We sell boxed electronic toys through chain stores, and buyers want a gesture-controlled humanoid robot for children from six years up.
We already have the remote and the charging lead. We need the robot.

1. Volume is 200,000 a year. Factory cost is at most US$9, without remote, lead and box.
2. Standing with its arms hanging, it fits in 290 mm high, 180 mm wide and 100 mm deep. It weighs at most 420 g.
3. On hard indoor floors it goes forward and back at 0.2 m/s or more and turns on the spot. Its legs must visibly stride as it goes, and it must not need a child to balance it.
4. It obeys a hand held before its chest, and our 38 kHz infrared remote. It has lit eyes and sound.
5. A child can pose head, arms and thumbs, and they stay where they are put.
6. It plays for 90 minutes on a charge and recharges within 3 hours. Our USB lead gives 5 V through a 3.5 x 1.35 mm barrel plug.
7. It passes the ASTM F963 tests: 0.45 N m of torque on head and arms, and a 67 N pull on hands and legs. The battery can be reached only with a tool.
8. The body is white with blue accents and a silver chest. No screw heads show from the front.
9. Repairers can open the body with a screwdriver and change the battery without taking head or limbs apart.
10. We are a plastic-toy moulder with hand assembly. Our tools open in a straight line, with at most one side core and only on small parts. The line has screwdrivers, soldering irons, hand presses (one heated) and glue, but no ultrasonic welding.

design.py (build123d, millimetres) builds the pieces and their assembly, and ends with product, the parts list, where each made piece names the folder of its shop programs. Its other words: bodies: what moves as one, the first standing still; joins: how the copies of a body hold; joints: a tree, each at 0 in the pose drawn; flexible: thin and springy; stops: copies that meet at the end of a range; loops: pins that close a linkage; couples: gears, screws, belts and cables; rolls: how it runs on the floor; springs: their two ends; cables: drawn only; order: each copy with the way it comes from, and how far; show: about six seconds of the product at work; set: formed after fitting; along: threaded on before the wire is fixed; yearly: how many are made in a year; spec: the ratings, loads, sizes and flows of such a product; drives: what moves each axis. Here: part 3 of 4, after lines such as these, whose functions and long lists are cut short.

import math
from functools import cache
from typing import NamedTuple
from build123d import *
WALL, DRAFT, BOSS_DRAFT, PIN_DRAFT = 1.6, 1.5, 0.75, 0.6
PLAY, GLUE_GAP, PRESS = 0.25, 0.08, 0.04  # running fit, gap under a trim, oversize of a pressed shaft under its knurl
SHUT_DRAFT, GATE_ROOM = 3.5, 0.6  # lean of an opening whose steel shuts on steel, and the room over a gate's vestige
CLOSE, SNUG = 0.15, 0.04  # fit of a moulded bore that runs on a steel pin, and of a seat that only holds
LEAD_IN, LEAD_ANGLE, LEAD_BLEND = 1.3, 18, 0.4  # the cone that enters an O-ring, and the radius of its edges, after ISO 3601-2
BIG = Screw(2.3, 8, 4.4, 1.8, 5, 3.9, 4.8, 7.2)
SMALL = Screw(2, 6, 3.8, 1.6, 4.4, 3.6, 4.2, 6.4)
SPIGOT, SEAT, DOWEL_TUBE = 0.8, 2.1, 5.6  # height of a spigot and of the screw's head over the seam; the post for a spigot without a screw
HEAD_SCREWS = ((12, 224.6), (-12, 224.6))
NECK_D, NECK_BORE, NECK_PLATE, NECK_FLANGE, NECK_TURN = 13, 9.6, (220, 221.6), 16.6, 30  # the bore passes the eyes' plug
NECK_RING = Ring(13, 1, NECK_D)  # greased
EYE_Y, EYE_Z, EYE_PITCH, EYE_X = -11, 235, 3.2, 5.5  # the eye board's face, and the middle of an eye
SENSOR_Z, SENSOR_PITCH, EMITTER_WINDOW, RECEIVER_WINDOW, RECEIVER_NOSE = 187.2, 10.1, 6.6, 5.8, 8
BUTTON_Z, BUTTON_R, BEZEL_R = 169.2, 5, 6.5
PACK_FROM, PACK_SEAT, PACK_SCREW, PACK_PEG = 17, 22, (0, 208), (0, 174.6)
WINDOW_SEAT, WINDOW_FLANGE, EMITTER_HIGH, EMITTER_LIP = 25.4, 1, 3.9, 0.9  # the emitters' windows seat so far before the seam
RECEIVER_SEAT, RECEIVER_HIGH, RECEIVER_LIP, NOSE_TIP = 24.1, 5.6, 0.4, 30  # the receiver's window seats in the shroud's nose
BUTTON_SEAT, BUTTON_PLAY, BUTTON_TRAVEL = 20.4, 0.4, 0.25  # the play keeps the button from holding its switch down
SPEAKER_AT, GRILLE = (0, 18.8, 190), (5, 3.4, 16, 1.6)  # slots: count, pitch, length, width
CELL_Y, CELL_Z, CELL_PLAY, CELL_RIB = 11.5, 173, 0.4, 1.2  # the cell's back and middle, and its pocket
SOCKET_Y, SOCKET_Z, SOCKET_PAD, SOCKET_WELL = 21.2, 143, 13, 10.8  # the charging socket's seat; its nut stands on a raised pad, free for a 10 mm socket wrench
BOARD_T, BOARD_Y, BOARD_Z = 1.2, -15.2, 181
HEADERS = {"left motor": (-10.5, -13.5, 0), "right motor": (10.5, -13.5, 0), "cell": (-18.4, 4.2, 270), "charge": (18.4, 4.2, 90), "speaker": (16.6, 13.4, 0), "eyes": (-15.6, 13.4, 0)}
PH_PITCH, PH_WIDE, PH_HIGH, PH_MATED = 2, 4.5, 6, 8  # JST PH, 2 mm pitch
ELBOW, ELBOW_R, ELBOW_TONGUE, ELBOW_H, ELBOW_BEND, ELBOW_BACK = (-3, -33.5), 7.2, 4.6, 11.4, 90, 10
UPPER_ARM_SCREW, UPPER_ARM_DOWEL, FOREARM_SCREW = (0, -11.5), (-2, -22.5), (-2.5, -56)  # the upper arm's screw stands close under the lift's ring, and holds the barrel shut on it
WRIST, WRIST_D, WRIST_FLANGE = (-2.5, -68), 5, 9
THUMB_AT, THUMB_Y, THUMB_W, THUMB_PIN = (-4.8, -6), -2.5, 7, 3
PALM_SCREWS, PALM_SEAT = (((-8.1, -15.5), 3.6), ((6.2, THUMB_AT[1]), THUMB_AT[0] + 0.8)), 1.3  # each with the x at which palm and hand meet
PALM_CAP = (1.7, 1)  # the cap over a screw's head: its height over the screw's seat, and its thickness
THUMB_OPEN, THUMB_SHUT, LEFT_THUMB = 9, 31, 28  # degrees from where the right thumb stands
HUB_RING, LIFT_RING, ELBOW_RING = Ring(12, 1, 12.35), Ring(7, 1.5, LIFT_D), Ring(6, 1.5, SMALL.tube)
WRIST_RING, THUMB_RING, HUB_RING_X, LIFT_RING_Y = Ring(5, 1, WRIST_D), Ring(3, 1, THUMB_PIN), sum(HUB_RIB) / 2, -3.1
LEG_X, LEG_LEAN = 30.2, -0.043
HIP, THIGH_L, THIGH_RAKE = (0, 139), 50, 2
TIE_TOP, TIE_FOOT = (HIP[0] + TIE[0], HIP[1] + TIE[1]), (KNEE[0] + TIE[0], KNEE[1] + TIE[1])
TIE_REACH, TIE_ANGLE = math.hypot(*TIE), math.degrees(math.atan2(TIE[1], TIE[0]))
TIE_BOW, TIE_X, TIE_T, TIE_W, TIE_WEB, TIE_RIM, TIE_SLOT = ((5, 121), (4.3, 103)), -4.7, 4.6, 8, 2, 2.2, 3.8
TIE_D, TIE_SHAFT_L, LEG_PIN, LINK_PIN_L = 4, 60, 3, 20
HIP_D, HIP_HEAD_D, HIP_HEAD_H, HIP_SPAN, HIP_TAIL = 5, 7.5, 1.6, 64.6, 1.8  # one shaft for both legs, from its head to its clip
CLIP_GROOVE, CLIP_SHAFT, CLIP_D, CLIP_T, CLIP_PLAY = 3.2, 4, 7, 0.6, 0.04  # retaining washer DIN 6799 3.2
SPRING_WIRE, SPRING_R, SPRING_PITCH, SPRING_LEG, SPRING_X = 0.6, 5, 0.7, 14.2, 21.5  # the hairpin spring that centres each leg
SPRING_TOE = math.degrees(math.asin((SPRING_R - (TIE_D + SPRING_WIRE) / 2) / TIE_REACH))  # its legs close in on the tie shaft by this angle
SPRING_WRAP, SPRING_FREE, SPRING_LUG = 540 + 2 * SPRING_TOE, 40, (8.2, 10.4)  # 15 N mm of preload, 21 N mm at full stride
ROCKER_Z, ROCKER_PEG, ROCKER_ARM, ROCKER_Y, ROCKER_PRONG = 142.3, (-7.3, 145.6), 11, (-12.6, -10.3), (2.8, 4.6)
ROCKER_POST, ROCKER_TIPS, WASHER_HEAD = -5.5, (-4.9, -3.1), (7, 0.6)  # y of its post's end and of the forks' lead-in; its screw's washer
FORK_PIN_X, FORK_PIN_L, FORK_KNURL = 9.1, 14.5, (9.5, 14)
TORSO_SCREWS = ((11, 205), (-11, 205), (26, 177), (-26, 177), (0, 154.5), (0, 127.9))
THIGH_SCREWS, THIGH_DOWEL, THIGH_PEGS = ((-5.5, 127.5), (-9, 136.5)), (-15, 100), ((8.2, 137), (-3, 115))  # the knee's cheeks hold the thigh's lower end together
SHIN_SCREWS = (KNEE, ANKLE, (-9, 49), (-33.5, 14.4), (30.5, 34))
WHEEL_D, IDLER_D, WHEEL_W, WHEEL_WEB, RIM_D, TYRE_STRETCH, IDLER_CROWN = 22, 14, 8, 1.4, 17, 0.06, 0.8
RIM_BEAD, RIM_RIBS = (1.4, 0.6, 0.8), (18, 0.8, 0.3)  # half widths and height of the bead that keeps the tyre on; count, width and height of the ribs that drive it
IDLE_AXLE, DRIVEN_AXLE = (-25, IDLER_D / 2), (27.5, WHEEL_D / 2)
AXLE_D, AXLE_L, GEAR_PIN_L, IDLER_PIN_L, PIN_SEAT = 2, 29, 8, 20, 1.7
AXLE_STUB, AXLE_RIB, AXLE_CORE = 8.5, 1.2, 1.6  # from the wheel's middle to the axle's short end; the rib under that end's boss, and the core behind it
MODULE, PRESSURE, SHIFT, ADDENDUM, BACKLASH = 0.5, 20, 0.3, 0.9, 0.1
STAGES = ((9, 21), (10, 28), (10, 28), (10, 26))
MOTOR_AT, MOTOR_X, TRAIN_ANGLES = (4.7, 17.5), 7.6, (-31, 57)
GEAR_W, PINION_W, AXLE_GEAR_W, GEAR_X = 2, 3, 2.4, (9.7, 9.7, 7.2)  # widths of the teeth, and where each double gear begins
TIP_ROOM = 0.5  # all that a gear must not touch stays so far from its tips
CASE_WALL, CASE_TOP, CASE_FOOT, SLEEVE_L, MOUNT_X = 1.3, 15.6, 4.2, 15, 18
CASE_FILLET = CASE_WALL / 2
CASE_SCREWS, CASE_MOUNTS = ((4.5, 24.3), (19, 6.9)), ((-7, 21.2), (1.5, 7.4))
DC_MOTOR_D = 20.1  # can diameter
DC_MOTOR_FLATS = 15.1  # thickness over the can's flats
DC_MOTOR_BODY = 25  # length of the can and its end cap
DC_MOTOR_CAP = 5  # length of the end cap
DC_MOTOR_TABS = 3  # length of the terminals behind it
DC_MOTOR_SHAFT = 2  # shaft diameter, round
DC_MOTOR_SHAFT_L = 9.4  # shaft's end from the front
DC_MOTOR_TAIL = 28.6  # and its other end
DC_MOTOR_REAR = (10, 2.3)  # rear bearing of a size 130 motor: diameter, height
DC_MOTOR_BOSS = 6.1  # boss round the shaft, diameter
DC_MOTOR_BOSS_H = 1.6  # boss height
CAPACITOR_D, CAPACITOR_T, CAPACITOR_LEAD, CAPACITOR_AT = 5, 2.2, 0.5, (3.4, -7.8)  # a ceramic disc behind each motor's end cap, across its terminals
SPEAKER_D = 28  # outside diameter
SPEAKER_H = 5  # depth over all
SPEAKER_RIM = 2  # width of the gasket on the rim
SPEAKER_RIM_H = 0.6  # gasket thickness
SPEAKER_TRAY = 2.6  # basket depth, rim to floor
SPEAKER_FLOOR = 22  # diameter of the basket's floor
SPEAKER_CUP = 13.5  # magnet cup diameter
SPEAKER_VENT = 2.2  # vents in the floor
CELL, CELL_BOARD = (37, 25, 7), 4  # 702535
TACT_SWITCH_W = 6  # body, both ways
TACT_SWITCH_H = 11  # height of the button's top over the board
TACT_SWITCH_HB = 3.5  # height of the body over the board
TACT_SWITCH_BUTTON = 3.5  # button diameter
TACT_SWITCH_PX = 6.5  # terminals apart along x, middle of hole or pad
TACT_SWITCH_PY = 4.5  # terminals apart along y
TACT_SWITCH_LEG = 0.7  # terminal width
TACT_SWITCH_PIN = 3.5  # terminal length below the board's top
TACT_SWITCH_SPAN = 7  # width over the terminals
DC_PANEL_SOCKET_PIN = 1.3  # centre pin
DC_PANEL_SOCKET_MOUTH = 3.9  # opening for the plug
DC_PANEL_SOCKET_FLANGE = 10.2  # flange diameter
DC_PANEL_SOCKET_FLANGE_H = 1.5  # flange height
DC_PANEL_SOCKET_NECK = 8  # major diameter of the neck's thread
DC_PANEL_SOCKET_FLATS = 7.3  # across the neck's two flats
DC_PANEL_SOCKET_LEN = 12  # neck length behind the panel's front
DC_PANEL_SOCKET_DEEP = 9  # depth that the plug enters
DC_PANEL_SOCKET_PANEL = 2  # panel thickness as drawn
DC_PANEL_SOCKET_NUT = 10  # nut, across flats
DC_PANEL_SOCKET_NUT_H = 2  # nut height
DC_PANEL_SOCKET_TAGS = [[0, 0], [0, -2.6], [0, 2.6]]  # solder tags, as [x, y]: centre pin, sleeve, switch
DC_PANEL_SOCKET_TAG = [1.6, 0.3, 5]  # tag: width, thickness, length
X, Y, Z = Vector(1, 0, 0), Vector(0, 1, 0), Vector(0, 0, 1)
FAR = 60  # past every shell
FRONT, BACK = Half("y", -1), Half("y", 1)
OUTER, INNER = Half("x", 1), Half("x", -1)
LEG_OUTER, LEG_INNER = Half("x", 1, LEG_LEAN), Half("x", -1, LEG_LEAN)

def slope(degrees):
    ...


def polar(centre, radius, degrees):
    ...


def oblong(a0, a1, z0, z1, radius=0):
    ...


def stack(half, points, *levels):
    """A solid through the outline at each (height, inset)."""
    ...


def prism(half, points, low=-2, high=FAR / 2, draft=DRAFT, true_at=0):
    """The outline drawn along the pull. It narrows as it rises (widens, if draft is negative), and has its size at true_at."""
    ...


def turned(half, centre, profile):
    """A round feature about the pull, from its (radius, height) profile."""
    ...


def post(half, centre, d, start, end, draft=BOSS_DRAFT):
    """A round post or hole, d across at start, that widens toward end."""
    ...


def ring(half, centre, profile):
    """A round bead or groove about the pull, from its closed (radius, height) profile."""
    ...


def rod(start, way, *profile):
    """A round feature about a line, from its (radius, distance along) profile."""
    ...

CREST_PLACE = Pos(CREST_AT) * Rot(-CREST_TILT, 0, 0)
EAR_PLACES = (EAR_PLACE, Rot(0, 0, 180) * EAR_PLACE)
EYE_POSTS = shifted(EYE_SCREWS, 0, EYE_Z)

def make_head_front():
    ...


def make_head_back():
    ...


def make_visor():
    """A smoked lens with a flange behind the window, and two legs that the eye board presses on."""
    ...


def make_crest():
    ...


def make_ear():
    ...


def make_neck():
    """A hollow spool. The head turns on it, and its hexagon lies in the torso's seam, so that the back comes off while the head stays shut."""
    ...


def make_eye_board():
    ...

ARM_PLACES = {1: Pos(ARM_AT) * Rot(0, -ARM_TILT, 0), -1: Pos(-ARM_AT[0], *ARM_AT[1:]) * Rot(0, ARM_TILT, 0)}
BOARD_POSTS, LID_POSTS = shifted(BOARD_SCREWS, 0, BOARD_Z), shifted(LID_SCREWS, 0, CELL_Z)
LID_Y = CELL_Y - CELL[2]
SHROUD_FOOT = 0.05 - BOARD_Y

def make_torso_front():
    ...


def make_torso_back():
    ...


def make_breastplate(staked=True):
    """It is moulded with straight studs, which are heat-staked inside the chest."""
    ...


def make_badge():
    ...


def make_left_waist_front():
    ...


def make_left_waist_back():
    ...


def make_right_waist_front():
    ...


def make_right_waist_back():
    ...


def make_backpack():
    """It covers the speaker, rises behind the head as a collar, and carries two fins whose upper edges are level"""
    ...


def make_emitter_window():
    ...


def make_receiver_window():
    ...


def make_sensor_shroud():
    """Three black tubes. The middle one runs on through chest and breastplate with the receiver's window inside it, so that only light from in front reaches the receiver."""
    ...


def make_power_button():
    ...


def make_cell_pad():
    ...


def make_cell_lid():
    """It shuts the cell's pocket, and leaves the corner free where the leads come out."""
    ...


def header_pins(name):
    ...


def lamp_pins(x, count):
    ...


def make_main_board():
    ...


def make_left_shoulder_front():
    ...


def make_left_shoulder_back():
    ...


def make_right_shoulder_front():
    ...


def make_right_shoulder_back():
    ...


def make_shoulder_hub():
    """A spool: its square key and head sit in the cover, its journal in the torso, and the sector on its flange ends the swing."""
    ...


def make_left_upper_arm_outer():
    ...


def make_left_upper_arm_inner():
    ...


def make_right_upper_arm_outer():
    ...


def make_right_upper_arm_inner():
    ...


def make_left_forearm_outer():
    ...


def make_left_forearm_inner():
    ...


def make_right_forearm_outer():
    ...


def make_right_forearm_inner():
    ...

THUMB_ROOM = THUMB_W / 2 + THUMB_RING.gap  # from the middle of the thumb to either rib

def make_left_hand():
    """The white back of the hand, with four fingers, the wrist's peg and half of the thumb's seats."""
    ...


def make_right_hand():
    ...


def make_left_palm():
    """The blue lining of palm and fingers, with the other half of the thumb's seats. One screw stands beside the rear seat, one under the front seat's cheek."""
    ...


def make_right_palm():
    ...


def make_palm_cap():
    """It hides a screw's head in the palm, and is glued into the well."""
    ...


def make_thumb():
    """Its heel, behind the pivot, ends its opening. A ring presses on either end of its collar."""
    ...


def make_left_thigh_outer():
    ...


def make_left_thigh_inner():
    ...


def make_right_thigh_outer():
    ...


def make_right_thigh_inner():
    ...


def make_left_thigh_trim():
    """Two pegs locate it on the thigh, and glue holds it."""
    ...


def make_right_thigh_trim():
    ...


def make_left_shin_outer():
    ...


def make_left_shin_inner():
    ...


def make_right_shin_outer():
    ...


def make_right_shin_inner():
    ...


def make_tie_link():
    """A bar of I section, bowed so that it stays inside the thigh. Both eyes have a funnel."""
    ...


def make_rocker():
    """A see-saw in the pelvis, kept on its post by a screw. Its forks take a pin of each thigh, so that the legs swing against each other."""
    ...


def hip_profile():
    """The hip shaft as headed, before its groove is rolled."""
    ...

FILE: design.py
def make_hip_shaft():
    """It runs through both thighs and the pelvis. Its head keeps one leg on, and a clip in its groove the other."""
    with BuildPart() as shaft:
        with BuildSketch(Plane.XZ):
            Polygon(*hip_profile(), align=None)
            with Locations((CLIP_GROOVE / 2, HIP_SPAN - CLIP_PLAY)):
                Rectangle(HIP_D, CLIP_T + CLIP_PLAY, align=Align.MIN, mode=Mode.SUBTRACT)
        revolve(axis=Axis.Z)
    return shaft.part


def spring_path():
    """Leg, coil and leg, about z. The legs close in on the x axis."""
    rise = SPRING_PITCH * SPRING_WRAP / 360
    coil = Pos(0, 0, -rise / 2) * Rot(0, 0, 90 - SPRING_TOE) * Edge.make_helix(SPRING_PITCH, rise, SPRING_R)
    first, last = (Vector(*polar((0, 0), SPRING_LEG, side * SPRING_TOE)) for side in (-1, 1))
    return Wire([Edge.make_line(coil @ 0 + first, coil @ 0), coil, Edge.make_line(coil @ 1, coil @ 1 + last)])


def make_hip_spring():
    """It lies round the thigh's boss and pinches both the thigh's lug and the tie shaft, so that the leg comes back to upright."""
    path = spring_path()
    with BuildPart() as spring:
        with BuildSketch(Plane(path @ 0, z_dir=path % 0)):
            Circle(SPRING_WIRE / 2)
        sweep(path=path)
    return spring.part


def plain_pin(d, length):
    with BuildPart() as pin:
        Cylinder(d / 2, length, align=(Align.CENTER, Align.CENTER, Align.MIN))
        chamfer(pin.edges().filter_by(GeomType.CIRCLE), d / 10)
    return pin.part


def make_fork_pin():
    return plain_pin(LEG_PIN, FORK_PIN_L)


def make_tie_shaft():
    return plain_pin(TIE_D, TIE_SHAFT_L)


# ---- Foot drive
def gear_train():
    """The centres from the motor to the axle."""
    spans = [MODULE * sum(stage) / 2 for stage in STAGES]
    first = polar(MOTOR_AT, spans[0], TRAIN_ANGLES[0])
    second = polar(first, spans[1], TRAIN_ANGLES[1])
    gap = math.dist(second, DRIVEN_AXLE)
    corner = math.acos((gap ** 2 + spans[2] ** 2 - spans[3] ** 2) / (2 * gap * spans[2]))
    return MOTOR_AT, first, second, polar(second, spans[2], bearing(second, DRIVEN_AXLE) + math.degrees(corner)), DRIVEN_AXLE


def bearing(a, b):
    return math.degrees(math.atan2(b[1] - a[1], b[0] - a[0]))


def gear_turns():
    """How each gear is turned, so that its teeth fall into the next one's gaps."""
    turns = [0]
    for (pinion, wheel), a, b in reversed(list(zip(STAGES, TRAIN, TRAIN[1:]))):
        turns.insert(0, (bearing(a, b) - (turns[0] - bearing(b, a) - 180 / wheel) * wheel / pinion) % (360 / pinion))
    return turns


TRAIN = gear_train()
PINION_X = MOTOR_X + DC_MOTOR_BOSS_H + GATE_ROOM
GEAR_TURNS = gear_turns()


def tip_radius(teeth):
    return MODULE * (teeth / 2 + ADDENDUM + (SHIFT if teeth < 17 else -SHIFT))

def involute(teeth):
    """A spur gear's outline, with a tooth on x. Pinions are shifted outward and wheels inward."""
    shift, pitch = SHIFT if teeth < 17 else -SHIFT, MODULE * teeth / 2
    base, root, tip = pitch * math.cos(math.radians(PRESSURE)), pitch - MODULE * (1.2 - shift), tip_radius(teeth)

    def flank(radius, middle, side):
        unwound = math.acos(base / max(radius, base))
        half = (MODULE * (math.pi / 2 + 2 * shift * slope(PRESSURE)) - BACKLASH / 2) / (2 * pitch) + slope(PRESSURE) - math.radians(PRESSURE) - math.tan(unwound) + unwound
        return polar((0, 0), radius, middle + side * math.degrees(half))

    start, edges = max(base, root), []
    for middle in (360 * k / teeth for k in range(teeth)):
        for side in (-1, 1):
            edges.append(Edge.make_three_point_arc(*(flank(r, middle, side) for r in (start, (start + tip) / 2, tip))))
            if start > root:
                edges.append(Edge.make_line(flank(root, middle, side), flank(start, middle, side)))
        edges += [Edge.make_line(flank(tip, middle, -1), flank(tip, middle, 1)), Edge.make_line(flank(root, middle, 1), flank(root, middle + 360 / teeth, -1))]
    return Face(Wire(edges), [])


def bore(d, low, high, lead=0.15):
    """A hole along z with a lead-in at both ends."""
    return rod((0, 0, 0), Z, (d / 2 + lead + 0.05, low - 0.05), (d / 2, low + lead), (d / 2, high - lead), (d / 2 + lead + 0.05, high + 0.05))


def pressed_gear(teeth, width):
    with BuildPart() as gear:
        extrude(involute(teeth), width, dir=Z)
        add(bore(AXLE_D - PRESS, 0, width), mode=Mode.SUBTRACT)
    return gear.part


def make_motor_pinion():
    return pressed_gear(STAGES[0][0], PINION_W)


def make_axle_gear():
    return pressed_gear(STAGES[3][1], AXLE_GEAR_W)


def compound_gear(wheel, pinion):
    with BuildPart() as gear:
        extrude(involute(wheel), GEAR_W, dir=Z)
        extrude(involute(pinion).moved(Pos(0, 0, GEAR_W)), PINION_W, dir=Z)
        add(bore(AXLE_D + CLOSE, 0, GEAR_W + PINION_W), mode=Mode.SUBTRACT)
    return gear.part


def make_first_gear():
    return compound_gear(STAGES[0][1], STAGES[1][0])


def make_step_gear():
    return compound_gear(STAGES[1][1], STAGES[2][0])


def gear_rooms(grow, start, end, draft):
    """A round room for each gear, from one x to another."""
    radii = (DC_MOTOR_BOSS / 2 + 0.4, *(tip_radius(wheel) + TIP_ROOM for _, wheel in STAGES))
    return [post(OUTER, centre, 2 * (radius + grow), start, end, draft) for centre, radius in zip(TRAIN, radii)]


def case_block(wall, start, end, draft):
    """The walls round those rooms, with the screws' bosses."""
    web = (CASE_SCREWS[1], TRAIN[4], TRAIN[2], CASE_SCREWS[0], TRAIN[0], TRAIN[1])
    return [prism(OUTER, web, start, end, draft, start), *gear_rooms(wall, start, end, -draft), *(post(OUTER, place, SMALL.boss + 0.3, start, end, -draft) for place in CASE_SCREWS)]


def motor_outline(grow, x):
    with BuildSketch(Plane.YZ.offset(x)) as plan:
        with Locations(MOTOR_AT):
            Circle(DC_MOTOR_D / 2 + grow)
            Rectangle(FAR, DC_MOTOR_FLATS + 2 * grow, mode=Mode.INTERSECT)
        fillet(plan.vertices().filter_by(lambda corner: abs(corner.Y - MOTOR_AT[1]) > 1), CASE_FILLET + grow)
    return plan.sketch


def floored(room, end):
    """A pocket of the case, with a fillet round its floor at that end along x."""
    return room.fillet(CASE_FILLET, room.faces().sort_by(Axis.X)[end].edges())


def under_case():
    """The sole closes the case under the axle gear."""
    return stack(OUTER, oblong(-FAR, FAR, -FAR, CASE_FOOT), (0, -0.12), (MOTOR_X, 0), (FAR / 2, -0.4))


SUMP = [(centre, tip_radius(teeth) + 0.45) for centre, teeth in zip(TRAIN[3:], STAGES[3])]


def sump_outline(grow, x):
    """The plan of the deeper room for the last stage."""
    with BuildSketch(Plane.YZ.offset(x)) as plan:
        for centre, radius in SUMP:
            with Locations(centre):
                Circle(radius + grow)
    return plan.sketch


def make_gear_case():
    """A tray for the gears, with the motor's sleeve on its back and two posts that the foot's halves grip."""
    floor, sump, end = MOTOR_X + CASE_WALL, GEAR_X[2] - 1.2, MOUNT_X - 0.08
    seats = (*zip(TRAIN[1:4], GEAR_X), (DRIVEN_AXLE, GEAR_X[2]))
    with BuildPart() as case:
        add(case_block(CASE_WALL, MOTOR_X, CASE_TOP, 1))
        extrude(motor_outline(CASE_WALL + 0.25, floor - 0.2), SLEEVE_L + CASE_WALL, dir=-X, taper=BOSS_DRAFT)
        fillet(case.edges(Select.NEW).sort_by(SortBy.LENGTH)[-1], CASE_FILLET)
        extrude(sump_outline(CASE_WALL - 0.1, MOTOR_X), MOTOR_X + CASE_WALL - sump, dir=-X)
        add([floored(room, 0) for room in gear_rooms(0, floor, CASE_TOP + 1, 1)], mode=Mode.SUBTRACT)
        add([floored(post(OUTER, centre, 2 * radius, sump, floor + CASE_FILLET, 0), 0) for centre, radius in SUMP], mode=Mode.SUBTRACT)
        add([post(OUTER, centre, AXLE_D + 2.4, x - 0.15, x - 2) for centre, x in seats])
        add([turned(OUTER, mount, ((1, -end - 2.4), (1.28, -end - 2.1), (1.31, -end), (1.82, -end), (2.15, MOTOR_X), (2, end), (1.31, end), (1.28, end + 2.1), (1, end + 2.4))) for mount in CASE_MOUNTS])
        add(floored(extrude(motor_outline(0.05, MOTOR_X), SLEEVE_L + 1, dir=-X, taper=-PIN_DRAFT, mode=Mode.PRIVATE), -1), mode=Mode.SUBTRACT)
        add([post(OUTER, centre, AXLE_D + 0.05, x - PIN_SEAT, x, 0) for centre, x in seats[:3]], mode=Mode.SUBTRACT)
        add([post(OUTER, place, SMALL.pilot - 0.1, floor + 0.6, FAR / 2, PIN_DRAFT) for place in CASE_SCREWS], mode=Mode.SUBTRACT)
        add([post(OUTER, MOTOR_AT, DC_MOTOR_BOSS + 0.1, 0, floor + CASE_FILLET, 0), post(OUTER, DRIVEN_AXLE, AXLE_D + 0.2, 0, floor, 0), under_case()], mode=Mode.SUBTRACT)
        add(prism(OUTER, oblong(DRIVEN_AXLE[0] - 4.6, DRIVEN_AXLE[0] + 4.6, 0, CASE_FOOT + 1.6), sump, FAR / 2, -1, sump), mode=Mode.SUBTRACT)
    return case.part


def make_gear_cover():
    """Its posts hold the gear pins, and are relieved where the second gear's wheel passes them."""
    tips = tip_radius(STAGES[1][1]) + TIP_ROOM
    with BuildPart() as cover:
        add(case_block(CASE_WALL - 0.1, CASE_TOP, CASE_TOP + CASE_WALL, 0))
        for centre, x in zip(TRAIN[1:4], GEAR_X):
            add(post(OUTER, centre, AXLE_D + 2, x + GEAR_W + PINION_W + 0.15, CASE_TOP + 0.3))
            add(post(OUTER, centre, AXLE_D + 0.05, x - PIN_SEAT + GEAR_PIN_L + 0.1, x, 0), mode=Mode.SUBTRACT)
        add(ring(OUTER, TRAIN[2], ((AXLE_D + 1, GEAR_X[2]), (tips, GEAR_X[2]), (tips, CASE_TOP - 0.4), (AXLE_D + 1, CASE_TOP - 0.4))), mode=Mode.SUBTRACT)
        add(post(OUTER, MOTOR_AT, 4.8, PINION_X + PINION_W + GATE_ROOM, CASE_TOP + 0.3))  # it keeps the pinion on its shaft, and clears its gate whichever way round it is pressed on
        add([post(OUTER, place, d, 0, FAR / 2, 0) for place, d in ((MOTOR_AT, 3), (DRIVEN_AXLE, AXLE_D + 0.2), *((p, SMALL.d + 0.2) for p in CASE_SCREWS))], mode=Mode.SUBTRACT)
        add(under_case(), mode=Mode.SUBTRACT)
    return cover.part


def webbed_wheel(d, hole, crown=0.3):
    rim, edge, boss = d / 2, WHEEL_W / 2, AXLE_D / 2 + 1.5
    with BuildPart() as hub:
        with BuildSketch(Plane.XZ) as section:
            Polygon((0, 0), (rim, 0), (rim - 0.05, edge - crown), (rim - crown, edge), (rim - crown - 1, edge), (rim - crown - 1.1, WHEEL_WEB / 2), (boss + 0.1, WHEEL_WEB / 2), (boss, edge), (0, edge), align=None)
            fillet(section.vertices().group_by(Axis.Y)[1], WHEEL_WEB / 2)
            mirror(about=Plane.XZ)
        revolve(axis=Axis.Z)
        add(bore(hole, -edge, edge), mode=Mode.SUBTRACT)
    return hub.part


def bead(d):
    base, top, high = RIM_BEAD
    return ring(OUTER, (0, 0), ((d / 2 - 0.5, -base), (d / 2 - 0.1, -base), (d / 2 + high, -top), (d / 2 + high, top), (d / 2 - 0.1, base), (d / 2 - 0.5, base))).rotate(Axis.Y, -90)


def make_wheel_hub():
    """A bead keeps the tyre from creeping off, and ribs bite into it."""
    count, wide, high = RIM_RIBS
    with BuildPart() as hub:
        add(webbed_wheel(RIM_D, AXLE_D - PRESS))
        add(bead(RIM_D))
        with PolarLocations(RIM_D / 2, count):
            Box(2 * high, wide, WHEEL_W - 2)
    return hub.part


def make_idler():
    """It runs free on a fixed pin. Bare acetal with bevelled edges, so that it skids sideways when the robot turns."""
    return webbed_wheel(IDLER_D, AXLE_D + CLOSE, IDLER_CROWN)


def make_tyre():
    with BuildPart() as tyre:
        with BuildSketch():
            Circle(WHEEL_D / 2)
            Circle(RIM_D * (1 - TYRE_STRETCH) / 2, mode=Mode.SUBTRACT)
        extrude(amount=WHEEL_W / 2, both=True)
        fillet(tyre.edges().filter_by(GeomType.CIRCLE).group_by(SortBy.RADIUS)[-1], 0.8)
        add(bead(RIM_D * (1 - TYRE_STRETCH)), mode=Mode.SUBTRACT)
    return tyre.part


def make_axle():
    return plain_pin(AXLE_D, AXLE_L)


# ---- Bought parts
def tapping_screw(screw):
    r, head = screw.d / 2, screw.head / 2
    with BuildPart() as part:
        with BuildSketch(Plane.XZ):
            Polygon((0, -screw.length), (r / 5, -screw.length), (r, 1.6 * r - screw.length), (r, 0), (head, 0), (head, r * 0.96), (head * 0.67, r * 1.66), (0, r * 1.66), align=None)
        revolve(axis=Axis.Z)
        with BuildSketch(Plane.XY.offset(r * 1.66)):
            Rectangle(screw.d, r / 2.5)
            Rectangle(r / 2.5, screw.d)
        extrude(amount=-r, mode=Mode.SUBTRACT)
    return part.part


def make_rocker_screw():
    d, thick = WASHER_HEAD
    with BuildPart() as part:
        add(tapping_screw(BIG))
        Cylinder(d / 2, thick, align=(Align.CENTER, Align.CENTER, Align.MIN))
    return part.part


def make_hip_clip():
    """Its mouth opens toward +x."""
    with BuildPart() as clip:
        with BuildSketch():
            Circle(CLIP_D / 2)
            Circle(CLIP_GROOVE / 2, mode=Mode.SUBTRACT)
            Rectangle(CLIP_D, 0.85 * CLIP_GROOVE, align=(Align.MIN, Align.CENTER), mode=Mode.SUBTRACT)
        extrude(amount=CLIP_T)
    return clip.part


def o_ring(size):
    with BuildPart() as part:
        Torus((size.bore + size.cord) / 2, size.cord / 2)
    return part.part


def make_gear_pin():
    return plain_pin(AXLE_D, GEAR_PIN_L)


def make_cell():
    long, wide, thick = CELL
    with BuildPart() as cell:
        with Locations((-CELL_BOARD / 2, 0, thick / 2)):
            Box(long - CELL_BOARD, wide, thick)
        fillet(cell.edges().filter_by(Axis.X), thick * 0.3)
        with Locations(((long - CELL_BOARD) / 2, 0, thick / 2)):
            Box(CELL_BOARD, wide - 1.5, thick * 0.8)  # the protection board under its tape
    return cell.part


def lamp(leads):
    """The round 5 mm case of emitter and receiver, its leads clipped."""
    with BuildPart() as case:
        with BuildSketch(Plane.XZ):
            with BuildLine():
                Polyline((0, 8.6), (0, 0), (2.9, 0), (2.9, 1), (2.5, 1), (2.5, 6.1))
                RadiusArc((2.5, 6.1), (0, 8.6), -2.5)
            make_face()
        revolve(axis=Axis.Z)
        with Locations(*((x, 0) for x, _ in lamp_pins(0, leads))):
            Box(0.5, 0.5, 2.6, align=(Align.CENTER, Align.CENTER, Align.MAX))
    return case.part


def header(ways):
    long = (ways + 1) * PH_PITCH - 0.1
    with BuildPart() as shell:
        Box(long, PH_WIDE, PH_HIGH, align=(Align.CENTER, Align.CENTER, Align.MIN))
        with Locations((0, 0, PH_HIGH)):
            Box(long - 1, PH_WIDE - 1, 9, mode=Mode.SUBTRACT)
        with Locations((0, -PH_WIDE / 2, PH_HIGH)):
            Box(1.4, 2, 7, mode=Mode.SUBTRACT)  # the slot that keys the plug
        with GridLocations(PH_PITCH, 0, ways, 1):
            Box(0.5, 0.5, 3, align=(Align.CENTER, Align.CENTER, Align.MAX))
    return shell.part


def plug(ways):
    long = (ways + 1) * PH_PITCH - 0.1
    with BuildPart() as housing:
        with BuildSketch(Plane.XY.offset(PH_HIGH - 4.5)):
            Rectangle(long - 1 + PRESS, PH_WIDE - 1)
        extrude(amount=4.5)
        with BuildSketch(Plane.XY.offset(PH_HIGH)):
            Rectangle(long, PH_WIDE - 0.6)
        extrude(amount=PH_MATED - PH_HIGH)
        with Locations((0, 0.4 - PH_WIDE / 2, PH_HIGH - 1.5)):
            Box(1.2, 0.8, 3)
    return housing.part


def motor_can(width, top, length):
    with BuildSketch(Plane.XY.offset(top)) as outline:
        Circle(width / 2)
        Rectangle(width + 1, DC_MOTOR_FLATS + width - DC_MOTOR_D, mode=Mode.INTERSECT)
    return extrude(outline.sketch, -length)


def make_dc_motor_motor():
    top = Align.CENTER, Align.CENTER, Align.MAX
    with BuildPart() as motor:
        add(motor_can(DC_MOTOR_D, 0, DC_MOTOR_BODY - DC_MOTOR_CAP))
        fillet(motor.faces().sort_by(Axis.Z)[-1].edges(), 0.9)  # the can is drawn from sheet
        add(motor_can(DC_MOTOR_D - 1, DC_MOTOR_CAP - DC_MOTOR_BODY, DC_MOTOR_CAP))  # plastic end cap
        Cylinder(DC_MOTOR_BOSS / 2, DC_MOTOR_BOSS_H, align=(Align.CENTER, Align.CENTER, Align.MIN))
        with Locations((0, 0, -DC_MOTOR_BODY)):
            Cylinder(DC_MOTOR_REAR[0] / 2, DC_MOTOR_REAR[1], align=top)  # rear bearing
        Cylinder(DC_MOTOR_SHAFT / 2 + 0.02, 2 * DC_MOTOR_TAIL, mode=Mode.SUBTRACT)
        with Locations((-DC_MOTOR_D * 0.33, 0, -DC_MOTOR_BODY), (DC_MOTOR_D * 0.33, 0, -DC_MOTOR_BODY)):
            Box(0.4, DC_MOTOR_D * 0.1, DC_MOTOR_TABS, align=top)  # terminals
    return motor.part


def make_dc_motor_shaft():
    with BuildPart() as shaft:
        with Locations((0, 0, -DC_MOTOR_TAIL)):
            Cylinder(DC_MOTOR_SHAFT / 2, DC_MOTOR_SHAFT_L + DC_MOTOR_TAIL, align=(Align.CENTER, Align.CENTER, Align.MIN))
        chamfer(shaft.edges().group_by(Axis.Z)[-1], 0.2)
    return shaft.part


def make_suppression_capacitor():
    """The disc lies under the motor's rear bearing, and its leads reach round that to the outer faces of both terminals."""
    span, drop, level = DC_MOTOR_D * 0.66 + 0.4, DC_MOTOR_REAR[0] / 2 + 1.5, -DC_MOTOR_BODY - DC_MOTOR_TABS / 2
    with BuildPart() as capacitor:
        with Locations((*CAPACITOR_AT, level)):
            Cylinder(CAPACITOR_D / 2, CAPACITOR_T)
        fillet(capacitor.edges().filter_by(GeomType.CIRCLE), CAPACITOR_T / 3)
        with BuildSketch(Plane.XY.offset(level)):
            RectangleRounded(span + 2 * CAPACITOR_LEAD, 2 * (drop + CAPACITOR_LEAD), 4 + CAPACITOR_LEAD)
            RectangleRounded(span, 2 * drop, 4, mode=Mode.SUBTRACT)
            split(bisect_by=Plane.XZ.offset(-0.5))
        extrude(amount=CAPACITOR_LEAD / 2, both=True)
    return capacitor.part


def make_speaker_basket():
    a, b, g = SPEAKER_D / 2 - SPEAKER_RIM - 0.8, SPEAKER_FLOOR / 2, -SPEAKER_RIM_H
    with BuildPart() as basket:
        with BuildSketch(Plane.XZ):  # 0.5 mm sheet, pressed to a tray with a flat rim
            with BuildLine():
                Polyline((0, -SPEAKER_TRAY), (b, -SPEAKER_TRAY), (a, g), (SPEAKER_D / 2, g), (SPEAKER_D / 2, g - 0.5), (a + 0.5, g - 0.5), (b + 0.4, -SPEAKER_TRAY - 0.5), (0, -SPEAKER_TRAY - 0.5), close=True)
            make_face()
        revolve(axis=Axis.Z)
        with PolarLocations((SPEAKER_CUP + SPEAKER_FLOOR) / 4, 6):
            Cylinder(SPEAKER_VENT / 2, 100, mode=Mode.SUBTRACT)
        with Locations((0, 0, -SPEAKER_H)):
            Cylinder(SPEAKER_CUP / 2, SPEAKER_H - SPEAKER_TRAY, align=(Align.CENTER, Align.CENTER, Align.MIN))  # the magnet in its cup
        fillet(basket.edges().group_by(Axis.Z)[0], 0.5)
    return basket.part


def make_speaker_cone():
    a, g, c = SPEAKER_D / 2 - SPEAKER_RIM, -SPEAKER_RIM_H, SPEAKER_CUP * 0.36
    roll, low = 0.07 * SPEAKER_D, -SPEAKER_TRAY + 0.6
    with BuildPart() as cone:
        with BuildSketch(Plane.XZ):  # rim, roll, cone and dome: one curve drawn twice, 0.25 mm apart
            with BuildLine():
                for up in (0, 0.25):
                    Line((a - 0.02, g + up), (a - 0.8, g + up))
                    ThreePointArc((a - 0.8, g + up), (a - 0.8 - roll / 2, g + up + 0.1 * roll), (a - 0.8 - roll, g + up))
                    Line((a - 0.8 - roll, g + up), (c, low + up))
                    ThreePointArc((c, low + up), (c / 2, low + up + 0.19 * c), (0, low + up + 0.25 * c))
                Line((a - 0.02, g), (a - 0.02, g + 0.25))
                Line((0, low + 0.25 * c), (0, low + 0.25 * c + 0.25))
            make_face()
        revolve(axis=Axis.Z)
    return cone.part


def make_speaker_gasket():
    with BuildPart() as gasket:
        Cylinder(SPEAKER_D / 2, SPEAKER_RIM_H, align=(Align.CENTER, Align.CENTER, Align.MAX))
        Cylinder(SPEAKER_D / 2 - SPEAKER_RIM, SPEAKER_RIM_H, align=(Align.CENTER, Align.CENTER, Align.MAX), mode=Mode.SUBTRACT)
    return gasket.part


def make_speaker_terminals():
    wide = (SPEAKER_FLOOR - SPEAKER_CUP) / 2 - 0.6
    with BuildPart() as terminals:
        with Locations((0, -(SPEAKER_FLOOR + SPEAKER_CUP) / 4, -SPEAKER_TRAY - 0.5)):
            Box(SPEAKER_CUP * 0.38, wide, 0.6, align=(Align.CENTER, Align.CENTER, Align.MAX))
        with Locations((-SPEAKER_CUP * 0.1, -(SPEAKER_FLOOR + SPEAKER_CUP) / 4, -SPEAKER_TRAY - 1.1), (SPEAKER_CUP * 0.1, -(SPEAKER_FLOOR + SPEAKER_CUP) / 4, -SPEAKER_TRAY - 1.1)):
            Cylinder(min(wide, SPEAKER_CUP * 0.2) * 0.4, 0.2, align=(Align.CENTER, Align.CENTER, Align.MAX))  # solder
    return terminals.part


def make_tact_switch_body():
    side, pin = TACT_SWITCH_W / 2, TACT_SWITCH_PX / 2
    leg = [(side - 0.3, 1), (side - 0.3, 1.3), (pin + 0.15, 1.3), (pin + 0.15, 0), (TACT_SWITCH_SPAN / 2, -1), (pin + 0.15, -2), (pin + 0.1, -TACT_SWITCH_PIN),
           (pin - 0.1, -TACT_SWITCH_PIN), (pin - 0.15, -2), (TACT_SWITCH_SPAN / 2 - 0.3, -1), (pin - 0.15, 0), (pin - 0.15, 1)]  # kinked, so that it holds in the board until it is soldered
    with BuildPart() as body:
        with Locations((0, 0, (TACT_SWITCH_HB - 0.4) / 2)):
            Box(TACT_SWITCH_W, TACT_SWITCH_W, TACT_SWITCH_HB - 0.4)
        with Locations((0, 0, TACT_SWITCH_HB - 0.2)):
            Box(TACT_SWITCH_W - 0.3, TACT_SWITCH_W - 0.3, 0.4)  # the steel cover
        with Locations(*[(s * 0.38 * TACT_SWITCH_W, t * 0.38 * TACT_SWITCH_W, TACT_SWITCH_HB + 0.1) for s in (-1, 1) for t in (-1, 1)]):
            Cylinder(0.07 * TACT_SWITCH_W, 0.2)  # the pegs that rivet it on
        with Locations((0, 0, TACT_SWITCH_HB)):
            Cylinder(TACT_SWITCH_BUTTON / 2 + 0.1, 2.6, mode=Mode.SUBTRACT)
        for y in (-TACT_SWITCH_PY / 2, TACT_SWITCH_PY / 2):
            with BuildSketch(Plane.XZ.offset(y)):
                with BuildLine():
                    Polyline(*leg, close=True)
                make_face()
                mirror(about=Plane.YZ)
            extrude(amount=TACT_SWITCH_LEG / 2, both=True)
    return body.part


def make_tact_switch_button():
    with BuildPart() as button:
        with Locations((0, 0, TACT_SWITCH_HB - 0.8)):
            Cylinder(TACT_SWITCH_BUTTON / 2, TACT_SWITCH_H - TACT_SWITCH_HB + 0.8, align=(Align.CENTER, Align.CENTER, Align.MIN))
        chamfer(button.faces().sort_by(Axis.Z)[-1].edges(), 0.15)
    return button.part


def make_dc_panel_socket_body():
    with BuildPart() as body:
        Cylinder(DC_PANEL_SOCKET_NECK / 2, DC_PANEL_SOCKET_LEN, align=(Align.CENTER, Align.CENTER, Align.MAX))
        Box(DC_PANEL_SOCKET_NECK, DC_PANEL_SOCKET_FLATS, 2 * DC_PANEL_SOCKET_LEN, mode=Mode.INTERSECT)  # two flats keep it from turning
        Cylinder(DC_PANEL_SOCKET_FLANGE / 2, DC_PANEL_SOCKET_FLANGE_H, align=(Align.CENTER, Align.CENTER, Align.MIN))
        chamfer(body.edges().group_by(Axis.Z)[-1], 0.5)
        with Locations((0, 0, DC_PANEL_SOCKET_FLANGE_H)):
            Cylinder(DC_PANEL_SOCKET_MOUTH / 2, DC_PANEL_SOCKET_DEEP, align=(Align.CENTER, Align.CENTER, Align.MAX), mode=Mode.SUBTRACT)
    return body.part


def make_dc_panel_socket_metal():
    wide, thick, long = DC_PANEL_SOCKET_TAG
    with BuildPart() as metal:
        with Locations((0, 0, DC_PANEL_SOCKET_FLANGE_H - DC_PANEL_SOCKET_DEEP)):
            Cylinder(DC_PANEL_SOCKET_PIN / 2, DC_PANEL_SOCKET_DEEP - 1, align=(Align.CENTER, Align.CENTER, Align.MIN))
        fillet(metal.edges().group_by(Axis.Z)[-1], 0.3 * DC_PANEL_SOCKET_PIN)
        for x, y in DC_PANEL_SOCKET_TAGS:
            with Locations((x, y, -DC_PANEL_SOCKET_LEN - long / 2)):
                Box(wide, thick, long)
            with Locations(Location((x, y, -DC_PANEL_SOCKET_LEN - 0.65 * long), (90, 0, 0))):
                Cylinder(0.28 * wide, 2, mode=Mode.SUBTRACT)  # wire eye
    return metal.part


def make_dc_panel_socket_nut():
    with BuildPart() as nut:
        with BuildSketch(Plane.XY.offset(-DC_PANEL_SOCKET_PANEL)):
            RegularPolygon(DC_PANEL_SOCKET_NUT / 2, 6, major_radius=False, rotation=30)
            Circle(DC_PANEL_SOCKET_NECK / 2 + 0.02, mode=Mode.SUBTRACT)
        extrude(amount=-DC_PANEL_SOCKET_NUT_H)
    return nut.part


# ---- Where the copies stand. Of each pair the left one comes first.
SIDES = {1: "left", -1: "right"}
LEG_PLACES = {s: Pos(s * LEG_X, 0, 0) for s in SIDES}
HAND_PLACES = {s: ARM_PLACES[s] * Pos(0, *WRIST) for s in SIDES}
BOARD_PLACE = Plane((0, BOARD_Y, BOARD_Z), x_dir=-X, z_dir=Y).location
EYE_PLACE = Plane((0, EYE_Y + BOARD_T, EYE_Z), x_dir=X, z_dir=-Y).location
SPEAKER_PLACE = Plane(SPEAKER_AT, x_dir=X, z_dir=Y).location
SOCKET_PLACE = BACK.plane(0, SOCKET_Z, SOCKET_Y).location
THUMB_PLACES = {s: HAND_PLACES[s] * Pos(s * THUMB_AT[0], THUMB_Y, THUMB_AT[1]) for s in SIDES}
HEADER_PLACES = {name: BOARD_PLACE * Pos(x, y, BOARD_T) * Rot(0, 0, turn) for name, (x, y, turn) in HEADERS.items()}
SPRING_PLACES = {s: OUTER.plane(*HIP, s * SPRING_X).location * Rot(0, 0, TIE_ANGLE) for s in SIDES}
HIP_PLACE = INNER.plane(*HIP, -HIP_SPAN / 2).location
GEAR_FACES = ((PINION_X, 0), (GEAR_X[0], 0), *((x + GEAR_W + PINION_W, 180) for x in GEAR_X[1:]), (GEAR_X[2], 0))  # the step gears lie with their pinions inward
GEAR_PLACES = [OUTER.plane(*centre, x).location * Rot(0, 0, turn) * Rot(flip, 0, 0) for centre, turn, (x, flip) in zip(TRAIN, GEAR_TURNS, GEAR_FACES)]


def facing(half, place, h):
    return half.plane(*place, h).location


def mirrored(s, half, place, h):
    """A place on the left limb, or its twin on the right one."""
    spot, way = half.at(*place, h), half.pull
    return Plane((s * spot.X, spot.Y, spot.Z), z_dir=(s * way.X, way.Y, way.Z)).location


def in_feet(*places):
    return [LEG_PLACES[s] * place for s in SIDES for place in places]


def spot(place, x=0, y=0, z=0):
    return [round(v, 3) for v in (place * Pos(x, y, z)).position]


def way(place, direction):
    return [round(v, 5) for v in (place * Pos(direction)).position - place.position]


SCREWS = {"torso": [facing(BACK, p, SEAT) for p in TORSO_SCREWS], **{f"{side} shin": [LEG_PLACES[s] * mirrored(s, LEG_INNER, p, SEAT) for p in SHIN_SCREWS] for s, side in SIDES.items()}}
SMALL_SCREWS = {"head": [facing(BACK, p, SEAT) for p in HEAD_SCREWS], "eye board": [facing(BACK, p, EYE_Y + BOARD_T) for p in EYE_POSTS],
                "main board": [facing(BACK, p, BOARD_Y + BOARD_T) for p in BOARD_POSTS], "backpack": [facing(BACK, PACK_SCREW, PACK_SEAT)], "cell lid": [facing(FRONT, p, WALL - LID_Y) for p in LID_POSTS]}
for s, side in SIDES.items():
    SMALL_SCREWS |= {f"{side} shoulder": [ARM_PLACES[s] * facing(BACK, (0, 0), SEAT)], f"{side} upper arm": [ARM_PLACES[s] * mirrored(s, INNER, UPPER_ARM_SCREW, SEAT)],
                     f"{side} forearm": [ARM_PLACES[s] * mirrored(s, INNER, p, seat) for p, seat in ((ELBOW, SEAT + LEAD_IN), (FOREARM_SCREW, SEAT))], f"{side} hand": [HAND_PLACES[s] * mirrored(s, INNER, p, PALM_SEAT - joint) for p, joint in PALM_SCREWS],
                     f"{side} thigh": [LEG_PLACES[s] * mirrored(s, LEG_INNER, p, SEAT) for p in THIGH_SCREWS], f"{side} drive": [LEG_PLACES[s] * facing(OUTER, p, CASE_TOP + CASE_WALL) for p in CASE_SCREWS]}

if __name__ == "__main__":
    screw, small_screw, ear, hub, thumb, link, spring = tapping_screw(BIG), tapping_screw(SMALL), make_ear(), make_shoulder_hub(), make_thumb(), make_tie_link(), make_hip_spring()
    case, lid, motor, shaft, pin, axle, wheel, tyre = make_gear_case(), make_gear_cover(), make_dc_motor_motor(), make_dc_motor_shaft(), make_gear_pin(), make_axle(), make_wheel_hub(), make_tyre()
    pinion, first_gear, step_gear, axle_gear = make_motor_pinion(), make_first_gear(), make_step_gear(), make_axle_gear()
    window, emitter, socket, housing = make_emitter_window(), lamp(2), header(2), plug(2)
    left_arm, right_arm, left_leg, right_leg = *ARM_PLACES.values(), *LEG_PLACES.values()
    idler, fork_pin, hub_ring, lift_ring = make_idler(), make_fork_pin(), o_ring(HUB_RING), o_ring(LIFT_RING)
    elbow_ring, wrist_ring, thumb_ring, palm_cap = o_ring(ELBOW_RING), o_ring(WRIST_RING), o_ring(THUMB_RING), make_palm_cap()
    idler_pin, link_pin, capacitor = plain_pin(AXLE_D, IDLER_PIN_L), plain_pin(LEG_PIN, LINK_PIN_L), make_suppression_capacitor()
    two_way = [place for name, place in HEADER_PLACES.items() if name != "eyes"]
    assembly = Compound(children=[
        make_torso_back(),  # Torso back-1
        make_torso_front(),  # Torso front-1
        make_breastplate(),  # Breastplate-1
        make_badge(),  # Badge-1
        make_backpack(),  # Backpack-1
        make_left_waist_front(),  # Left waist front-1
        make_left_waist_back(),  # Left waist back-1
        make_right_waist_front(),  # Right waist front-1
        make_right_waist_back(),  # Right waist back-1
        *[facing(FRONT, (s * SENSOR_PITCH, SENSOR_Z), WINDOW_SEAT) * window for s in SIDES],  # Emitter window
        facing(FRONT, (0, SENSOR_Z), RECEIVER_SEAT) * make_receiver_window(),  # Receiver window-1
        facing(FRONT, (0, SENSOR_Z), SHROUD_FOOT) * make_sensor_shroud(),  # Sensor shroud-1
        facing(FRONT, (0, BUTTON_Z), BUTTON_SEAT) * make_power_button(),  # Power button-1
        BOARD_PLACE * make_main_board(),  # Main board-1
        *[facing(FRONT, (s * SENSOR_PITCH, SENSOR_Z), -BOARD_Y) * emitter for s in SIDES],  # Infrared emitter
        facing(FRONT, (0, SENSOR_Z), -BOARD_Y) * lamp(3),  # Infrared receiver-1
        facing(FRONT, (0, BUTTON_Z), -BOARD_Y) * make_tact_switch_body(),  # Power switch-1
        facing(FRONT, (0, BUTTON_Z), -BOARD_Y) * make_tact_switch_button(),  # Switch plunger-1
        *[place * socket for place in two_way],  # Two-way header
        *[place * housing for place in two_way],  # Two-way plug
        HEADER_PLACES["eyes"] * header(3),  # Three-way header-1
        HEADER_PLACES["eyes"] * plug(3),  # Three-way plug-1
        SPEAKER_PLACE * make_speaker_basket(),  # Speaker basket-1
        SPEAKER_PLACE * make_speaker_cone(),  # Speaker cone-1
        SPEAKER_PLACE * make_speaker_gasket(),  # Speaker gasket-1
        SPEAKER_PLACE * make_speaker_terminals(),  # Speaker terminals-1
        facing(FRONT, (0, CELL_Z), -CELL_Y) * make_cell(),  # Cell-1
        facing(BACK, (0, CELL_Z), CELL_Y) * make_cell_pad(),  # Cell pad-1
        facing(FRONT, (0, CELL_Z), -LID_Y) * make_cell_lid(),  # Cell lid-1
        SOCKET_PLACE * make_dc_panel_socket_body(),  # Charging socket-1
        SOCKET_PLACE * make_dc_panel_socket_metal(),  # Socket contacts-1
        SOCKET_PLACE * make_dc_panel_socket_nut(),  # Socket nut-1
        Pos(0, 0, ROCKER_Z) * make_rocker(),  # Rocker-1
        facing(BACK, (0, ROCKER_Z), ROCKER_POST) * make_rocker_screw(),  # Rocker screw-1
        HIP_PLACE * make_hip_shaft(),  # Hip shaft-1
        Plane((-HIP_SPAN / 2, *HIP), x_dir=Z, z_dir=-X).location * make_hip_clip(),  # Hip clip-1
        make_neck(),  # Neck-1
        facing(OUTER, TIE_TOP, -TIE_SHAFT_L / 2) * make_tie_shaft(),  # Tie shaft-1
        make_head_front(),  # Head front-1
        make_head_back(),  # Head back-1
        make_visor(),  # Visor-1
        CREST_PLACE * make_crest(),  # Crest-1
        *[place * ear for place in EAR_PLACES],  # Ear
        EYE_PLACE * make_eye_board(),  # Eye board-1
        left_arm * hub,  # Shoulder hub-1
        right_arm * Plane((0, 0, 0), x_dir=-X, z_dir=Y).location * hub,  # Shoulder hub-2
        left_arm * make_left_shoulder_front(),  # Left shoulder front-1
        left_arm * make_left_shoulder_back(),  # Left shoulder back-1
        left_arm * make_left_upper_arm_outer(),  # Left upper arm outer-1
        left_arm * make_left_upper_arm_inner(),  # Left upper arm inner-1
        left_arm * make_left_forearm_outer(),  # Left forearm outer-1
        left_arm * make_left_forearm_inner(),  # Left forearm inner-1
        HAND_PLACES[1] * make_left_hand(),  # Left hand-1
        HAND_PLACES[1] * make_left_palm(),  # Left palm-1
        THUMB_PLACES[1] * Rot(0, -LEFT_THUMB, 0) * thumb,  # Thumb-1

        right_arm * make_right_shoulder_front(),  # Right shoulder front-1
        right_arm * make_right_shoulder_back(),  # Right shoulder back-1
        right_arm * make_right_upper_arm_outer(),  # Right upper arm outer-1
        right_arm * make_right_upper_arm_inner(),  # Right upper arm inner-1
        right_arm * make_right_forearm_outer(),  # Right forearm outer-1
        right_arm * make_right_forearm_inner(),  # Right forearm inner-1
        HAND_PLACES[-1] * make_right_hand(),  # Right hand-1
        HAND_PLACES[-1] * make_right_palm(),  # Right palm-1
        THUMB_PLACES[-1] * Rot(0, 0, 180) * thumb,  # Thumb-2
        Pos(0, 0, sum(NECK_PLATE) / 2) * o_ring(NECK_RING),  # Neck ring-1
        *[ARM_PLACES[s] * mirrored(s, OUTER, (0, 0), HUB_RING_X) * hub_ring for s in SIDES],  # Shoulder ring
        *[ARM_PLACES[s] * facing(BACK, (0, 0), LIFT_RING_Y) * lift_ring for s in SIDES],  # Lift ring
        *[ARM_PLACES[s] * mirrored(s, OUTER, ELBOW, ELBOW_RING.groove / 2) * elbow_ring for s in SIDES],  # Elbow ring
        *[HAND_PLACES[s] * Pos(0, 0, WALL / 2) * wrist_ring for s in SIDES],  # Wrist ring
        *[THUMB_PLACES[s] * facing(half, (0, 0), THUMB_ROOM - THUMB_RING.gap / 2) * thumb_ring for s in SIDES for half in (FRONT, BACK)],  # Thumb ring
        *[HAND_PLACES[s] * mirrored(s, INNER, p, PALM_SEAT + PALM_CAP[0] - joint) * palm_cap for s in SIDES for p, joint in PALM_SCREWS],  # Palm cap
        left_leg * make_left_thigh_outer(),  # Left thigh outer-1
        left_leg * make_left_thigh_inner(),  # Left thigh inner-1
        left_leg * make_left_thigh_trim(),  # Left thigh trim-1
        left_leg * make_left_shin_outer(),  # Left shin outer-1
        left_leg * make_left_shin_inner(),  # Left shin inner-1
        right_leg * make_right_thigh_outer(),  # Right thigh outer-1
        right_leg * make_right_thigh_inner(),  # Right thigh inner-1
        right_leg * make_right_thigh_trim(),  # Right thigh trim-1
        right_leg * make_right_shin_outer(),  # Right shin outer-1
        right_leg * make_right_shin_inner(),  # Right shin inner-1
        *[place * spring for place in SPRING_PLACES.values()],  # Hip spring
        *[facing(OUTER, TIE_FOOT, s * (LEG_X + TIE_X) - LINK_PIN_L / 2) * link_pin for s in SIDES],  # Link pin
        *[mirrored(s, OUTER, ROCKER_PEG, FORK_PIN_X) * fork_pin for s in SIDES],  # Fork pin
        *[facing(OUTER, TIE_TOP, s * (LEG_X + TIE_X)) * link for s in SIDES],  # Tie link
        *[place * case for place in in_feet(Pos())],  # Gear case
        *[place * lid for place in in_feet(Pos())],  # Gear cover
        *[place * motor for place in in_feet(facing(OUTER, MOTOR_AT, MOTOR_X))],  # Motor
        *[place * shaft for place in in_feet(facing(OUTER, MOTOR_AT, MOTOR_X))],  # Motor shaft
        *[place * capacitor for place in in_feet(facing(OUTER, MOTOR_AT, MOTOR_X))],  # Suppression capacitor
        *[place * pinion for place in in_feet(GEAR_PLACES[0])],  # Motor pinion
        *[place * first_gear for place in in_feet(GEAR_PLACES[1])],  # First gear
        *[place * step_gear for place in in_feet(*GEAR_PLACES[2:4])],  # Step gear
        *[place * axle_gear for place in in_feet(GEAR_PLACES[4])],  # Axle gear
        *[place * pin for place in in_feet(*(facing(OUTER, p, x - PIN_SEAT) for p, x in zip(TRAIN[1:4], GEAR_X)))],  # Gear pin
        *[place * axle for place in in_feet(facing(OUTER, DRIVEN_AXLE, -AXLE_STUB))],  # Axle
        *[place * idler_pin for place in in_feet(facing(OUTER, IDLE_AXLE, -IDLER_PIN_L / 2))],  # Idler pin
        *[place * idler for place in in_feet(facing(OUTER, IDLE_AXLE, 0))],  # Idler
        *[place * wheel for place in in_feet(facing(OUTER, DRIVEN_AXLE, 0))],  # Wheel hub
        *[place * tyre for place in in_feet(facing(OUTER, DRIVEN_AXLE, 0))],  # Tyre
        *[place * screw for places in SCREWS.values() for place in places],  # Screw
        *[place * small_screw for places in SMALL_SCREWS.values() for place in places],  # Small screw
    ])


# ---- The product
WHITE, BLUE, BLACK, NATURAL = "#f4f4f6 plastic", "#1446d2 plastic", "black plastic", "#ece8dc plastic"
POM = "acetal (POM)"
LIMB_SHELLS = ("upper arm outer", "upper arm inner", "forearm outer", "forearm inner", "hand", "thigh outer", "thigh inner", "shin outer", "shin inner")
LIMB_TRIMS = ("shoulder front", "shoulder back", "palm", "thigh trim", "waist front", "waist back")
MOTOR = "small brushed DC motor 130 with knurled shaft, 3.7 V, 13000 rpm"
SPEAKER = "small loudspeaker 28 x 5, 8 ohm, 0.5 W"
SOCKET = "DC barrel socket, panel 3.5 x 1.35, M8, 12 V 1 A"
SWITCH = "tactile switch 6 x 6 x 11, through-hole, 1.6 N"
PLUGS = {name: "Three-way plug-1" if name == "eyes" else f"Two-way plug-{k}" for k, name in enumerate(HEADERS, 1)}
SPEAKER_LOOP = ((-14, -2, 195), (-7, -3.5, 195), (3, -3.5, 193), (11, 0, 191.5), (11, 6, 192), (2, 8, 191), (-8, 6, 191.5), (-11, 7, 196), (-5, 9.5, 199))
CELL_LOOP = ((17, -2, 182), (12, -3, 175), (2, -3.5, 172), (-7, -3, 175), (-9, -1.5, 182), (-3, 0.5, 186), (7, 1, 185.5), (14, 1.8, 183))
SOCKET_LOOP = ((-18, -1.5, 181), (-17, 0, 172), (-12, 0.5, 168), (-3, 0, 166.5), (3, -2, 163), (0, -6, 160), (-7, -7, 159), (-14, -4, 158), (-15, 3, 156), (-12, 10, 152), (-11, 11, 146), (-7, 6.5, 143.5))


def made(material, finish, *names):
    return {name: {"folder": name.lower().replace(" ", "_"), "material": material, "finish": finish} for name in names}


def bought(name, material, finish, grams):
    return {"bought": name, "material": material, "finish": finish, "grams": grams}


def both(names):
    return [f"{side.title()} {name}" for side in SIDES.values() for name in names]


def screws(where):
    name, table = ("Screw", SCREWS) if where in SCREWS else ("Small screw", SMALL_SCREWS)
    return [f"{name}-{k + 1}" for k, key in enumerate(key for key, places in table.items() for _ in places) if key == where]


def put(copies, source=None, travel=40):
    return {"put": [copies] if isinstance(copies, str) else copies, **({"from": list(source), "travel": travel} if source else {})}


def group(name, *steps):
    return {"group": name, "steps": list(steps)}


def hinge(name, on, moves, at, axis, **more):
    return {"name": name, "type": "hinge", "on": on, "moves": moves, "at": list(at), "axis": list(axis), **more}


def stop(joint, at, *between):
    return {"joint": joint, "at": at, "between": list(between)}


def lead(colour, start, end, *points, d=0.8):
    """One wire through (body, x, y, z), which leaves along start and arrives along end: 28 AWG, or 26 AWG if it is 1 mm across."""
    spots = [Vector(p[1:]) for p in points]
    ways = [start, *(((b - a).normalized() + (c - b).normalized()).normalized() for a, b, c in zip(spots, spots[1:], spots[2:])), end]
    return {"d": d, "finish": f"{colour} plastic", "through": [[p[0], [round(v, 2) for v in p[1:]], [round(v, 3) for v in w]] for p, w in zip(points, ways)]}


def pole(name, k):
    return "torso", *spot(BOARD_PLACE, *header_pins(name)[k], BOARD_T + PH_MATED)


bodies = {"torso": [], "button": ["Power button-1", "Switch plunger-1"], "rocker": ["Rocker-1"],
          "head": ["Head front-1", "Head back-1", "Visor-1", "Crest-1", "Ear-1", "Ear-2", "Eye board-1", *screws("head"), *screws("eye board")]}
joins = [["Breastplate-1", "Torso front-1", "stake"], ["Badge-1", "Breastplate-1", "glue"], ["Crest-1", "Head back-1", "glue"], ["Speaker gasket-1", "Torso back-1", "glue"],
         ["Cell pad-1", "Cell-1", "glue"], ["Hip clip-1", "Hip shaft-1", "snap"], ["Three-way plug-1", "Three-way header-1", "press"],
         *([f"Two-way plug-{k}", f"Two-way header-{k}", "press"] for k in range(1, 6)),
         *([part, "Main board-1", "solder"] for part in ("Infrared emitter-1", "Infrared emitter-2", "Infrared receiver-1", "Power switch-1", "Three-way header-1", *(f"Two-way header-{k}" for k in range(1, 6))))]
joints = [hinge("neck", "torso", "head", (0, 0, NECK_PLATE[0]), Z, range=[-NECK_TURN, NECK_TURN], holds_by=["Neck ring-1", "Head front-1"]),
          # Button and plunger move as one, though the plunger stays behind while the button lifts through its play
          {"name": "button", "type": "slide", "on": "torso", "moves": "button", "at": [0, -BUTTON_SEAT, BUTTON_Z], "axis": list(Y), "range": [-BUTTON_PLAY, BUTTON_TRAVEL], "holds_by": ["Switch plunger-1", "Power switch-1"]}]
stops = [stop("neck", turn, "Head front-1", "Neck-1") for turn in (-NECK_TURN, NECK_TURN)] + [stop("button", -BUTTON_PLAY, "Power button-1", "Torso front-1"), stop("button", BUTTON_TRAVEL, "Switch plunger-1", "Power switch-1")]
loops, couples, drives, wheels, springs, limb_steps, motor_leads = [], [], [], [], [], [], []
